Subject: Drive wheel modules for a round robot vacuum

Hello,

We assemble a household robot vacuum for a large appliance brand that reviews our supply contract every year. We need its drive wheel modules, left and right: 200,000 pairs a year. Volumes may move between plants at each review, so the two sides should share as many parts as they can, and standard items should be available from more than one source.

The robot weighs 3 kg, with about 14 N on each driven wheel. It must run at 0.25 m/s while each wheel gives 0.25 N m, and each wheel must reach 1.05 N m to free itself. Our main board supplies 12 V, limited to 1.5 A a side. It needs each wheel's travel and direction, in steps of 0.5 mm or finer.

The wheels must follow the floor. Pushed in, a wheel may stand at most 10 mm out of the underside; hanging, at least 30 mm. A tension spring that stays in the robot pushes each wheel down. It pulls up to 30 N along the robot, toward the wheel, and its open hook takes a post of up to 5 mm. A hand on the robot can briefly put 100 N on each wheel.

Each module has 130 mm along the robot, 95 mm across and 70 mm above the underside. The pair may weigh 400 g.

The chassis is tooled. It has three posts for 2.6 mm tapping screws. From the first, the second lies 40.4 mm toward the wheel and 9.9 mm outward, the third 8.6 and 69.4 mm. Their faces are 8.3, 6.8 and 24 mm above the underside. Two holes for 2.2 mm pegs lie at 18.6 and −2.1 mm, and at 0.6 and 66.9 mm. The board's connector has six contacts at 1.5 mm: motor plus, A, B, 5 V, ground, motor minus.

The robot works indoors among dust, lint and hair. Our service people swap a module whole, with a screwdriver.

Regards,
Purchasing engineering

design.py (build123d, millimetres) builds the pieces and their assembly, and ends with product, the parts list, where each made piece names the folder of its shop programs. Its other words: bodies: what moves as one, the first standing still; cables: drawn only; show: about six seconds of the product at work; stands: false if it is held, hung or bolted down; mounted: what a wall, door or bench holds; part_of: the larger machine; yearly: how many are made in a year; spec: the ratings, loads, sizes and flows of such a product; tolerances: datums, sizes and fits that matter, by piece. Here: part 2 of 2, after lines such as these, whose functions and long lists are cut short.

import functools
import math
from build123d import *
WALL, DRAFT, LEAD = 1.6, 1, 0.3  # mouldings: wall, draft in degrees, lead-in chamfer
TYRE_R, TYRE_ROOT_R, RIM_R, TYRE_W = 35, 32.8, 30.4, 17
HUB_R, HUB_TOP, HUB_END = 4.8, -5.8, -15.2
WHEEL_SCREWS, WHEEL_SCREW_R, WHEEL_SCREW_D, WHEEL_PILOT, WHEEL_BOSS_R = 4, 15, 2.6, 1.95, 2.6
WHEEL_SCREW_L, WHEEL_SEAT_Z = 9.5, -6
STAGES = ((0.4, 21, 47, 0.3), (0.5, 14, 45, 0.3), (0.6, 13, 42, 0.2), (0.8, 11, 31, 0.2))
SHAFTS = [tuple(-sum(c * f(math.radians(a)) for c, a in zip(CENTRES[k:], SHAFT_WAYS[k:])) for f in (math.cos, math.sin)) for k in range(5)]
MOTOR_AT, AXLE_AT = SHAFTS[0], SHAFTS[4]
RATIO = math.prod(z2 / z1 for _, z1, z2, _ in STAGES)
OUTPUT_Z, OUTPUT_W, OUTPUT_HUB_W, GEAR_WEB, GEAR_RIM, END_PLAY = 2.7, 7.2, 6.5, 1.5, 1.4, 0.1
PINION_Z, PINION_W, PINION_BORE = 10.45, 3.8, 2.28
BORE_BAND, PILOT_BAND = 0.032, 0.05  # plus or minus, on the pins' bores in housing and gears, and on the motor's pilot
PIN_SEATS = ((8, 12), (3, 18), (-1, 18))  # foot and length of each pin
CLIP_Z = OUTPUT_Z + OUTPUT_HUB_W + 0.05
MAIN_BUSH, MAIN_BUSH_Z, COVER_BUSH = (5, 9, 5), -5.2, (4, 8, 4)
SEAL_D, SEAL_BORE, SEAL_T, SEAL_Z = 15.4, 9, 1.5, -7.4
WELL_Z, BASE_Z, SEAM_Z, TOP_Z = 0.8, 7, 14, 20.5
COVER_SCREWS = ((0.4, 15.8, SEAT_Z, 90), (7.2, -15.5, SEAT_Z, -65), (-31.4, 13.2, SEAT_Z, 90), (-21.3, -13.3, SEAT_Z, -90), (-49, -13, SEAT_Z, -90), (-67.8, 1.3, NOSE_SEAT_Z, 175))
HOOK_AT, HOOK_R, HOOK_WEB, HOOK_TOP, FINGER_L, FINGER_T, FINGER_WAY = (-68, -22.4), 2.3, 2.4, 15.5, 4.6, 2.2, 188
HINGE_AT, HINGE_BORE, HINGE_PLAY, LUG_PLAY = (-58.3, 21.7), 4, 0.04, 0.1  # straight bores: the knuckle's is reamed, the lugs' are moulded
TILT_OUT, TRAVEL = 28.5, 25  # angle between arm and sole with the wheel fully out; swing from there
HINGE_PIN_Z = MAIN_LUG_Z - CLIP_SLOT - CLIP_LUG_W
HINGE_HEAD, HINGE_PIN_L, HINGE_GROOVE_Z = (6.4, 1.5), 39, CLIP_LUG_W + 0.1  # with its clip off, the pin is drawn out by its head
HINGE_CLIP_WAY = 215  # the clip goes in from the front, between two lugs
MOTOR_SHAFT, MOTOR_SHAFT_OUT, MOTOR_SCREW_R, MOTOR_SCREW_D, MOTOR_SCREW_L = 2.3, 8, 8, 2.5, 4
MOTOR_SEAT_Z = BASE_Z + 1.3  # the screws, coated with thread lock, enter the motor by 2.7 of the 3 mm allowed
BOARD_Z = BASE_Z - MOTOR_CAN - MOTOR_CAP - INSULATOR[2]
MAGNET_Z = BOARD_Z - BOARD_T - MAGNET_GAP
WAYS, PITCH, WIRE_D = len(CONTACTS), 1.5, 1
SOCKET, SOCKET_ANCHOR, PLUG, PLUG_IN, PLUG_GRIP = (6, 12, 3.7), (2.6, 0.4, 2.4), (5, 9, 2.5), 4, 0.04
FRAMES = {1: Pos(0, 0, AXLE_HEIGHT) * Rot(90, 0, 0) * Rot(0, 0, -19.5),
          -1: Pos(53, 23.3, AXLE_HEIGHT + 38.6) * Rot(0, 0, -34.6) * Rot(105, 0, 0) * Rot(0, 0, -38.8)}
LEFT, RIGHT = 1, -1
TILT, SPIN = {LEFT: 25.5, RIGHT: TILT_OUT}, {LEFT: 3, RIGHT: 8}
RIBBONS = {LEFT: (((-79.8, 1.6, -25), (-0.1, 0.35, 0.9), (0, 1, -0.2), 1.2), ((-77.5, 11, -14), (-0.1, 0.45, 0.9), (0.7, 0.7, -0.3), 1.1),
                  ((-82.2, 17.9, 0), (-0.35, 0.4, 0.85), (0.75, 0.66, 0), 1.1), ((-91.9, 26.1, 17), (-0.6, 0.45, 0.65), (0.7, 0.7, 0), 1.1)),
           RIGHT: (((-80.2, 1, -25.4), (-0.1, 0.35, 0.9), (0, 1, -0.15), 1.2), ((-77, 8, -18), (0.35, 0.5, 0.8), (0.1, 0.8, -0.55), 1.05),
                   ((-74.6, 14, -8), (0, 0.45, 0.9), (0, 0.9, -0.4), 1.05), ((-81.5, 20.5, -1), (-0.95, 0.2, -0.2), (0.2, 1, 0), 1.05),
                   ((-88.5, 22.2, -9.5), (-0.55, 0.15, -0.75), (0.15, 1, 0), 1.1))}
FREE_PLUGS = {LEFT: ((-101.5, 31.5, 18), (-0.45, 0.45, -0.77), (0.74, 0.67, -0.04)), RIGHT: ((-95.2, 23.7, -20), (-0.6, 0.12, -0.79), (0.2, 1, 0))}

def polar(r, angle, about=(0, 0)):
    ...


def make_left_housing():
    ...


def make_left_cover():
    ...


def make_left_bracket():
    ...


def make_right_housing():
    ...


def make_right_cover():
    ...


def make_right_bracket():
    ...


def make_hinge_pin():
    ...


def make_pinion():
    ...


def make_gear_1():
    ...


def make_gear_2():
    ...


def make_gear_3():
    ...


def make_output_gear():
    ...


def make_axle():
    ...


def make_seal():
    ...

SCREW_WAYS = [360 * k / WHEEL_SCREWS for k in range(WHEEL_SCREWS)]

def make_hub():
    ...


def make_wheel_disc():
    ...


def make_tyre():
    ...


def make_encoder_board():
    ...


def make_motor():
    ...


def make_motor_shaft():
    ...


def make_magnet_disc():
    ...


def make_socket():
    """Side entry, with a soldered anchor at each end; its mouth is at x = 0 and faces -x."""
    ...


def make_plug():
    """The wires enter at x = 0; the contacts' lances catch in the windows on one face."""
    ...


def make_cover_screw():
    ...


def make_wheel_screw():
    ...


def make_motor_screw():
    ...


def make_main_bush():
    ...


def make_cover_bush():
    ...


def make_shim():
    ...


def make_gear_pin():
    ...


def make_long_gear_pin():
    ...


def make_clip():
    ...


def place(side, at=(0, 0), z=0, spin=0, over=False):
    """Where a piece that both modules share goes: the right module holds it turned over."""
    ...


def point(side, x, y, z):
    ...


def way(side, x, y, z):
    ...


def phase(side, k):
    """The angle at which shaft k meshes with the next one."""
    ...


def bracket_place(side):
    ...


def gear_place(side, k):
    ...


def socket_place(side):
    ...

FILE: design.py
def free_plug_place(side):
    at, along, across = FREE_PLUGS[side]
    along, across = Vector(way(side, *along)), Vector(way(side, *across))
    return Plane(point(side, *at), along, -side * along.cross(across)).location


def wires(side, arm):
    """Six wires, each from one cavity of the plug on the board to the same cavity of the plug for the robot's main board."""
    first, last = Plane(socket_place(side) * Pos(PLUG_IN - PLUG[0], 0, 0)), Plane(free_plug_place(side))
    cables = []
    for k in range(WAYS):
        n = k - (WAYS - 1) / 2
        cavity = (1, -n * PITCH, 0)
        through = [[arm, list(first.from_local_coords(cavity)), list(-first.x_dir)]]
        for i, (at, along, across, pitch) in enumerate(RIBBONS[side]):
            spot = Vector(point(side, *at)) + Vector(way(side, *across)) * side * n * pitch
            through.append([arm if i < 3 else "frame", list(spot), way(side, *along)])
        through.append(["frame", list(last.from_local_coords(cavity)), list(last.x_dir)])
        cables.append({"d": WIRE_D, "finish": "black plastic", "through": through})
    return cables


SIDES = {LEFT: "left", RIGHT: "right"}
MOTOR_RPM, RATED_TORQUE, STALL_TORQUE = 6400, 0.25, 1.15  # without load; N m at the wheel, from 5.5 and 25 mN m through 65.5:1 at 70%

if __name__ == "__main__":
    hinge_pin, pinion, gear_1, gear_2, gear_3, output_gear = make_hinge_pin(), make_pinion(), make_gear_1(), make_gear_2(), make_gear_3(), make_output_gear()
    axle, seal, hub, wheel_disc, tyre, board = make_axle(), make_seal(), make_hub(), make_wheel_disc(), make_tyre(), make_encoder_board()
    motor, motor_shaft, magnet_disc, socket, plug = make_motor(), make_motor_shaft(), make_magnet_disc(), make_socket(), make_plug()
    cover_screw, wheel_screw, motor_screw, clip, shim = make_cover_screw(), make_wheel_screw(), make_motor_screw(), make_clip(), make_shim()
    main_bush, cover_bush, gear_pin, long_gear_pin = make_main_bush(), make_cover_bush(), make_gear_pin(), make_long_gear_pin()
    assembly = Compound(children=[
        bracket_place(LEFT) * make_left_bracket(),  # Left bracket-1
        bracket_place(RIGHT) * make_right_bracket(),  # Right bracket-1
        FRAMES[LEFT] * make_left_housing(),  # Left housing-1
        FRAMES[RIGHT] * make_right_housing(),  # Right housing-1
        FRAMES[LEFT] * make_left_cover(),  # Left cover-1
        FRAMES[RIGHT] * make_right_cover(),  # Right cover-1
        *[place(s, HINGE_AT, HINGE_PIN_Z) * hinge_pin for s in SIDES],  # Hinge pin
        *[place(s, (x, y), seat, 25) * cover_screw for s in SIDES for x, y, seat, _ in COVER_SCREWS],  # Cover screw
        *[place(s, MOTOR_AT, BASE_Z) * motor for s in SIDES],  # Motor
        *[place(s, MOTOR_AT, BASE_Z) * motor_shaft for s in SIDES],  # Motor shaft
        *[place(s, polar(MOTOR_SCREW_R, a, MOTOR_AT), MOTOR_SEAT_Z) * motor_screw for s in SIDES for a in (90, -90)],  # Motor screw
        *[place(s, MOTOR_AT, BOARD_Z, over=True) * board for s in SIDES],  # Encoder board
        *[place(s, MOTOR_AT, MAGNET_Z, over=True) * magnet_disc for s in SIDES],  # Magnet disc
        *[socket_place(s) * socket for s in SIDES],  # Socket
        *[socket_place(s) * Pos(PLUG_IN - PLUG[0], 0, 0) * plug for s in SIDES],  # Plug
        *[free_plug_place(s) * plug for s in SIDES],  # Plug
        *[place(s, MOTOR_AT, PINION_Z, phase(s, 0)) * pinion for s in SIDES],  # Pinion
        *[gear_place(s, 0) * gear_1 for s in SIDES],  # First gear
        *[gear_place(s, 1) * gear_2 for s in SIDES],  # Second gear
        *[gear_place(s, 2) * gear_3 for s in SIDES],  # Third gear
        *[place(s, SHAFTS[1], PIN_SEATS[0][0]) * gear_pin for s in SIDES],  # Gear pin
        *[place(s, SHAFTS[k + 1], PIN_SEATS[k][0]) * long_gear_pin for s in SIDES for k in (1, 2)],  # Long gear pin
        *[place(s, z=OUTPUT_Z, spin=SPIN[s]) * output_gear for s in SIDES],  # Output gear
        *[place(s, spin=SPIN[s]) * axle for s in SIDES],  # Axle
        *[place(s, z=CLIP_Z) * clip for s in SIDES],  # Clip
        *[place(s, HINGE_AT, HINGE_PIN_Z + HINGE_GROOVE_Z + 0.05, HINGE_CLIP_WAY + 180 - TILT[s]) * clip for s in SIDES],  # Clip
        *[place(s, z=HUB_TOP) * shim for s in SIDES],  # Shim
        *[place(s, z=MAIN_BUSH_Z) * main_bush for s in SIDES],  # Main bush
        *[place(s, z=TOP_Z - WALL - COVER_BUSH[2]) * cover_bush for s in SIDES],  # Cover bush
        *[place(s, z=SEAL_Z) * seal for s in SIDES],  # Seal
        *[place(s, spin=SPIN[s]) * hub for s in SIDES],  # Hub
        *[place(s, spin=SPIN[s]) * wheel_disc for s in SIDES],  # Wheel disc
        *[place(s, spin=SPIN[s]) * tyre for s in SIDES],  # Tyre
        *[place(s, polar(WHEEL_SCREW_R, a + SPIN[s]), WHEEL_SEAT_Z) * wheel_screw for s in SIDES for a in SCREW_WAYS],  # Wheel screw
    ])


def module(side):
    """One module's bodies, joins, joints and order of assembly."""
    name, n = SIDES[side], 1 if side == LEFT else 2
    one = lambda *pieces: [f"{p}-{n}" for p in pieces]
    many = lambda piece, count: [f"{piece}-{(n - 1) * count + k + 1}" for k in range(count)]
    bracket, housing, cover = (f"{name.title()} {p}-1" for p in ("bracket", "housing", "cover"))
    arm, up, down = f"{name} arm", way(side, 0, 0, 1), way(side, 0, 0, -1)
    axis = up if side == LEFT else down
    pins = one("Gear pin") + many("Long gear pin", 2)
    train = [f"{name} {part}" for part in ("rotor", "first gear", "second gear", "third gear", "wheel")]
    gears = one("Pinion", "First gear", "Second gear", "Third gear", "Output gear")
    swing = [TILT[side] - TILT_OUT, TILT[side] - TILT_OUT + TRAVEL]
    put = lambda copies, source, travel: {"put": copies, "from": source, "travel": travel}
    scaled = lambda direction, length: [length * v for v in direction]
    return {
        "bodies": {arm: [housing, cover, *pins, *many("Cover screw", 6), *many("Motor screw", 2), *one("Motor", "Encoder board", "Socket", "Plug", "Main bush", "Cover bush", "Seal")],
                   train[0]: one("Motor shaft", "Pinion", "Magnet disc"), train[1]: gears[1:2], train[2]: gears[2:3], train[3]: gears[3:4],
                   train[4]: one("Hub", "Wheel disc", "Tyre", "Axle", "Output gear", "Clip", "Shim") + many("Wheel screw", WHEEL_SCREWS)},
        "joins": [[*one("Output gear", "Axle"), "press"], [*one("Seal"), housing, "press"], *([pin, housing, "press"] for pin in pins), [*one("Main bush"), housing, "press"], [*one("Cover bush"), cover, "press"],
                  [*one("Pinion", "Motor shaft"), "press"], [*one("Magnet disc", "Motor shaft"), "press"], [*one("Hub", "Axle"), "overmould"],
                  [*one("Encoder board", "Motor"), "solder"], [*one("Socket", "Encoder board"), "solder"],
                  [*one("Plug", "Socket"), "press"]],  # a friction lock that fingers undo
        "joints": [{"name": f"{name} suspension", "type": "hinge", "on": "frame", "moves": arm, "at": point(side, *HINGE_AT, 0), "axis": scaled(axis, -1), "range": swing, "holds_by": "posed"},
                   *({"name": body, "type": "hinge", "on": arm, "moves": body, "at": point(side, *at, BASE_Z), "axis": axis} for body, at in zip(train, SHAFTS))],
        "stops": [{"joint": f"{name} suspension", "at": end, "between": [housing, bracket]} for end in swing],
        "couples": [{"follows": train[k], "drive": train[k + 1], "ratio": -STAGES[k][2] / STAGES[k][1], "between": gears[k:k + 2]} for k in (3, 2, 1, 0)],
        "drives": [{"joint": train[4], "by": one("Motor", "Motor shaft"), "rated": RATED_TORQUE, "peak": STALL_TORQUE, "speed": round(MOTOR_RPM * 6 / RATIO), "brake": False}],
        "cables": wires(side, arm),
        "order": [
            {"group": f"{name} motor unit", "steps": [
                {"put": one("Motor", "Motor shaft")}, put(one("Pinion"), up, 10),
                {"group": f"{name} encoder", "steps": [{"put": one("Encoder board")}, put(one("Socket"), down, 10)]},
                put([f"@{name} encoder"], down, 15), put(one("Magnet disc"), down, 10)]},
            {"group": f"{name} wheel unit", "steps": [
                {"put": one("Axle")}, put(one("Hub"), down, 15),  # the hub is moulded round the axle, not pushed on
                put(one("Tyre"), down, 25), put(one("Wheel disc"), down, 15),
                put(many("Wheel screw", WHEEL_SCREWS), up, 20), put(one("Shim"), up, 30)]},
            {"group": f"{name} lid", "steps": [{"put": [cover]}, put(one("Cover bush"), down, 10)]},
            {"group": f"{name} module", "steps": [
                {"put": [housing]}, put(one("Main bush"), down, 10), put(one("Seal"), down, 10), put(pins, up, 25),
                put([f"@{name} motor unit"], down, 30), put(many("Motor screw", 2), up, 20), put([f"@{name} wheel unit"], down, 30), put(one("Output gear"), up, 25),
                {"put": one("Clip"), "path": [scaled(way(side, -1, 0, 0), 5.5), scaled(up, 20)]},
                put(gears[3:4], up, 25), put(gears[1:2], up, 20), put(gears[2:3], up, 20), put([f"@{name} lid"], up, 15), put(many("Cover screw", 6), up, 15),
                put([bracket], way(side, *polar(1, 90 - TILT[side]), 0), 30), put(one("Hinge pin"), down, 50),
                put([f"Clip-{n + 2}"], way(side, *polar(1, HINGE_CLIP_WAY - TILT[side]), 0), 25), put(one("Plug"), way(side, -1, 0, 0), 10)]},
            put([f"@{name} module"], [0, -side, 0], 120), put([f"Plug-{n + 2}"], way(side, *FREE_PLUGS[side][1]), 10)],
    }


def banded(x, y, z, band=BORE_BAND):
    return {"at": [round(v, 3) for v in (x, y, z)], "size": [-band, band]}


def housing_bores(side):
    seats = [banded(*at, side * (foot + 1)) for at, (foot, _) in zip(SHAFTS[1:], PIN_SEATS)]
    return [banded(*MOTOR_AT, side * (BASE_Z + WALL / 2), PILOT_BAND), *seats]


MODULES = [module(side) for side in SIDES]
both = lambda key: MODULES[0][key] + MODULES[1][key]
moulded = lambda folder, material, finish: {"folder": folder, "material": material, "finish": finish}
MOTOR_NAME = f"small brushed DC motor 365 with flux ring and rear shaft, 12 V, {MOTOR_RPM} rpm, 25 mN m and 1.5 A at stall"

product = {
    "name": "Robot vacuum drive wheel modules, left and right",
    "yearly": 200000,
    "part_of": "robot vacuum",
    "stands": False,
    "mounted": ["Left bracket-1", "Right bracket-1"],
    "pieces": {
        "Left bracket": moulded("left_bracket", "ABS", "#303236 plastic"),
        "Right bracket": moulded("right_bracket", "ABS", "#303236 plastic"),
        "Left housing": moulded("left_housing", "ABS", "#0c0c0e plastic"),
        "Right housing": moulded("right_housing", "ABS", "#0c0c0e plastic"),
        "Left cover": moulded("left_cover", "ABS", "#0c0c0e plastic"),
        "Right cover": moulded("right_cover", "ABS", "#0c0c0e plastic"),
        "Hub": moulded("hub", "ABS", "#26272b plastic"),
        "Wheel disc": moulded("wheel_disc", "ABS", "#26272b plastic"),
        "Tyre": moulded("tyre", "rubber NR", "black rubber"),
        "First gear": moulded("first_gear", "acetal (POM)", "white plastic"),
        "Second gear": moulded("second_gear", "PA6", "#efe8d0 plastic"),
        "Third gear": moulded("third_gear", "acetal (POM)", "white plastic"),
        "Output gear": moulded("output_gear", "acetal (POM)", "white plastic"),
        "Pinion": {"folder": "pinion", "material": "brass C360", "finish": "brass"},
        "Axle": {"folder": "axle", "material": "cold-heading steel C10C", "finish": "steel"},
        "Hinge pin": {"folder": "hinge_pin", "material": "cold-heading steel C10C", "finish": "zinc steel"},
        "Seal": {"folder": "seal", "material": "felt", "finish": "grey felt"},
        "Encoder board": {"folder": "encoder_board", "material": "FR4", "finish": "#17a058 plastic"},
        "Motor": {"bought": MOTOR_NAME, "material": "steel", "finish": "dark grey steel", "grams": 68,
                  "threads": [{"male": False, "d": MOTOR_SCREW_D, "pitch": 0.45, "from": [0, y, 0], "to": [0, y, -3]} for y in (-MOTOR_SCREW_R, MOTOR_SCREW_R)]},
        "Motor shaft": {"bought": MOTOR_NAME, "material": "steel", "finish": "steel", "grams": 1.6},
        "Magnet disc": {"bought": "encoder magnet disc 19.5 x 3, 14 poles, 2.3 mm bore", "material": "bonded ferrite", "finish": "#34333f plastic", "grams": 3.3},
        "Socket": {"bought": "side-entry wire-to-board socket of the Molex Pico-SPOX type, 6 ways at 1.5 mm, 2.5 A a contact", "material": "PA6", "finish": "#e6dcb8 plastic", "grams": 0.3},
        "Plug": {"bought": "keyed plug of the Molex Pico-SPOX type, 6 ways at 1.5 mm, with 2.5 A crimp contacts for 24 AWG", "material": "PA6", "finish": "#e6dfc6 plastic", "grams": 0.2},
        "Main bush": {"bought": "sintered bronze bush 5 x 9 x 5", "material": "sintered bronze SINT-A50, oil-soaked", "finish": "bronze, brass-coloured", "grams": 1.45},
        "Cover bush": {"bought": "sintered bronze bush 4 x 8 x 4", "material": "sintered bronze SINT-A50, oil-soaked", "finish": "bronze, brass-coloured", "grams": 1},
        "Gear pin": {"bought": "hardened dowel pin 2 m6 x 12, steel, ISO 8734", "material": "hardened steel, 60 HRC", "finish": "ground steel", "grams": 0.29},
        "Long gear pin": {"bought": "hardened dowel pin 2 m6 x 18, steel, ISO 8734", "material": "hardened steel, 60 HRC", "finish": "ground steel", "grams": 0.44},
        "Shim": {"bought": "shim washer 5 x 8 x 0.5, steel", "material": "steel", "finish": "steel", "grams": 0.12},
        "Clip": {"bought": "DIN6799 3.2"},
        "Cover screw": {"bought": "TAPPING 2.2x8", "finish": "zinc steel"},
        "Wheel screw": {"bought": "TAPPING 2.6x9.5", "finish": "zinc steel"},
        "Motor screw": {"bought": "ISO7045 M2.5x4", "finish": "zinc steel"},
    },
    # The pinion drives by its press on the motor shaft alone, so its bore is finished closely
    "tolerances": {"Pinion": {"features": [{"at": [0, 0, PINION_W / 2], "size": "H7", "ra": 0.8}]},
                   # Over these bands the gear pins have no play in the housing and the teeth stay in mesh
                   **{f"{name.title()} housing": {"features": housing_bores(side)} for side, name in SIDES.items()},
                   **{f"{nth} gear": {"features": [banded(0, 0, GEAR_WEB)]} for nth in ("First", "Second", "Third")}},
    "bodies": {"frame": ["Left bracket-1", "Right bracket-1"], **MODULES[0]["bodies"], **MODULES[1]["bodies"]},
    **{key: both(key) for key in ("joins", "joints", "stops", "couples", "drives", "order")},
    # Each lead joins its encoder board, contact for contact, to the robot's main board, which holds the fuse, H-bridges, current limit and stop switch:
    #   wires 1 and 6: motor, 12 V by PWM from the 14.4 V battery; under 0.45 A at rated torque, limited to the 1.5 A of stall (2.1 A from a full battery without the limit)
    #   wires 4 and 5: 5 V and ground from the main board's regulator, 10 mA, for the two Hall sensors
    #   wires 2 and 3: Hall channels A and B, to the controller's counter inputs
    #   all six are 24 AWG with thin insulation, in contacts rated 2.5 A with that wire
    "cables": both("cables"),
    "show": [{"move": {"left wheel": 300, "right wheel": 300}, "seconds": 1.5},
             {"move": {"left wheel": 540, "right wheel": 540, "left suspension": 21, "right suspension": 24}, "seconds": 1.5},
             {"move": {"left wheel": 780, "right wheel": 300}, "seconds": 1.5},
             {"move": {"left wheel": 1080, "right wheel": 600, "left suspension": 0, "right suspension": 0}, "seconds": 1.5}],
    "spec": {"grams": 320,
             "volts": 12,
             "loads": [*({"joint": f"{name} wheel", "newton_metres": STALL_TORQUE} for name in SIDES.values()),
                       # The chassis spring at its strongest, on the hook's post
                       *({"on": f"{name.title()} housing-1", "newtons": 30, "way": way(side, 1, 0, 0), "at": point(side, *HOOK_AT, BASE_Z + HOOK_WEB + 2)} for side, name in SIDES.items()),
                       # A short press of a hand on the robot, on each wheel against its stop
                       *({"on": f"Tyre-{n}", "newtons": 100, "way": way(side, *polar(1, -90 - TILT[side]), 0), "at": point(side, *polar(TYRE_R, 90 - TILT[side]), -TYRE_W / 2)}
                         for n, side in enumerate(SIDES, 1))]},
}
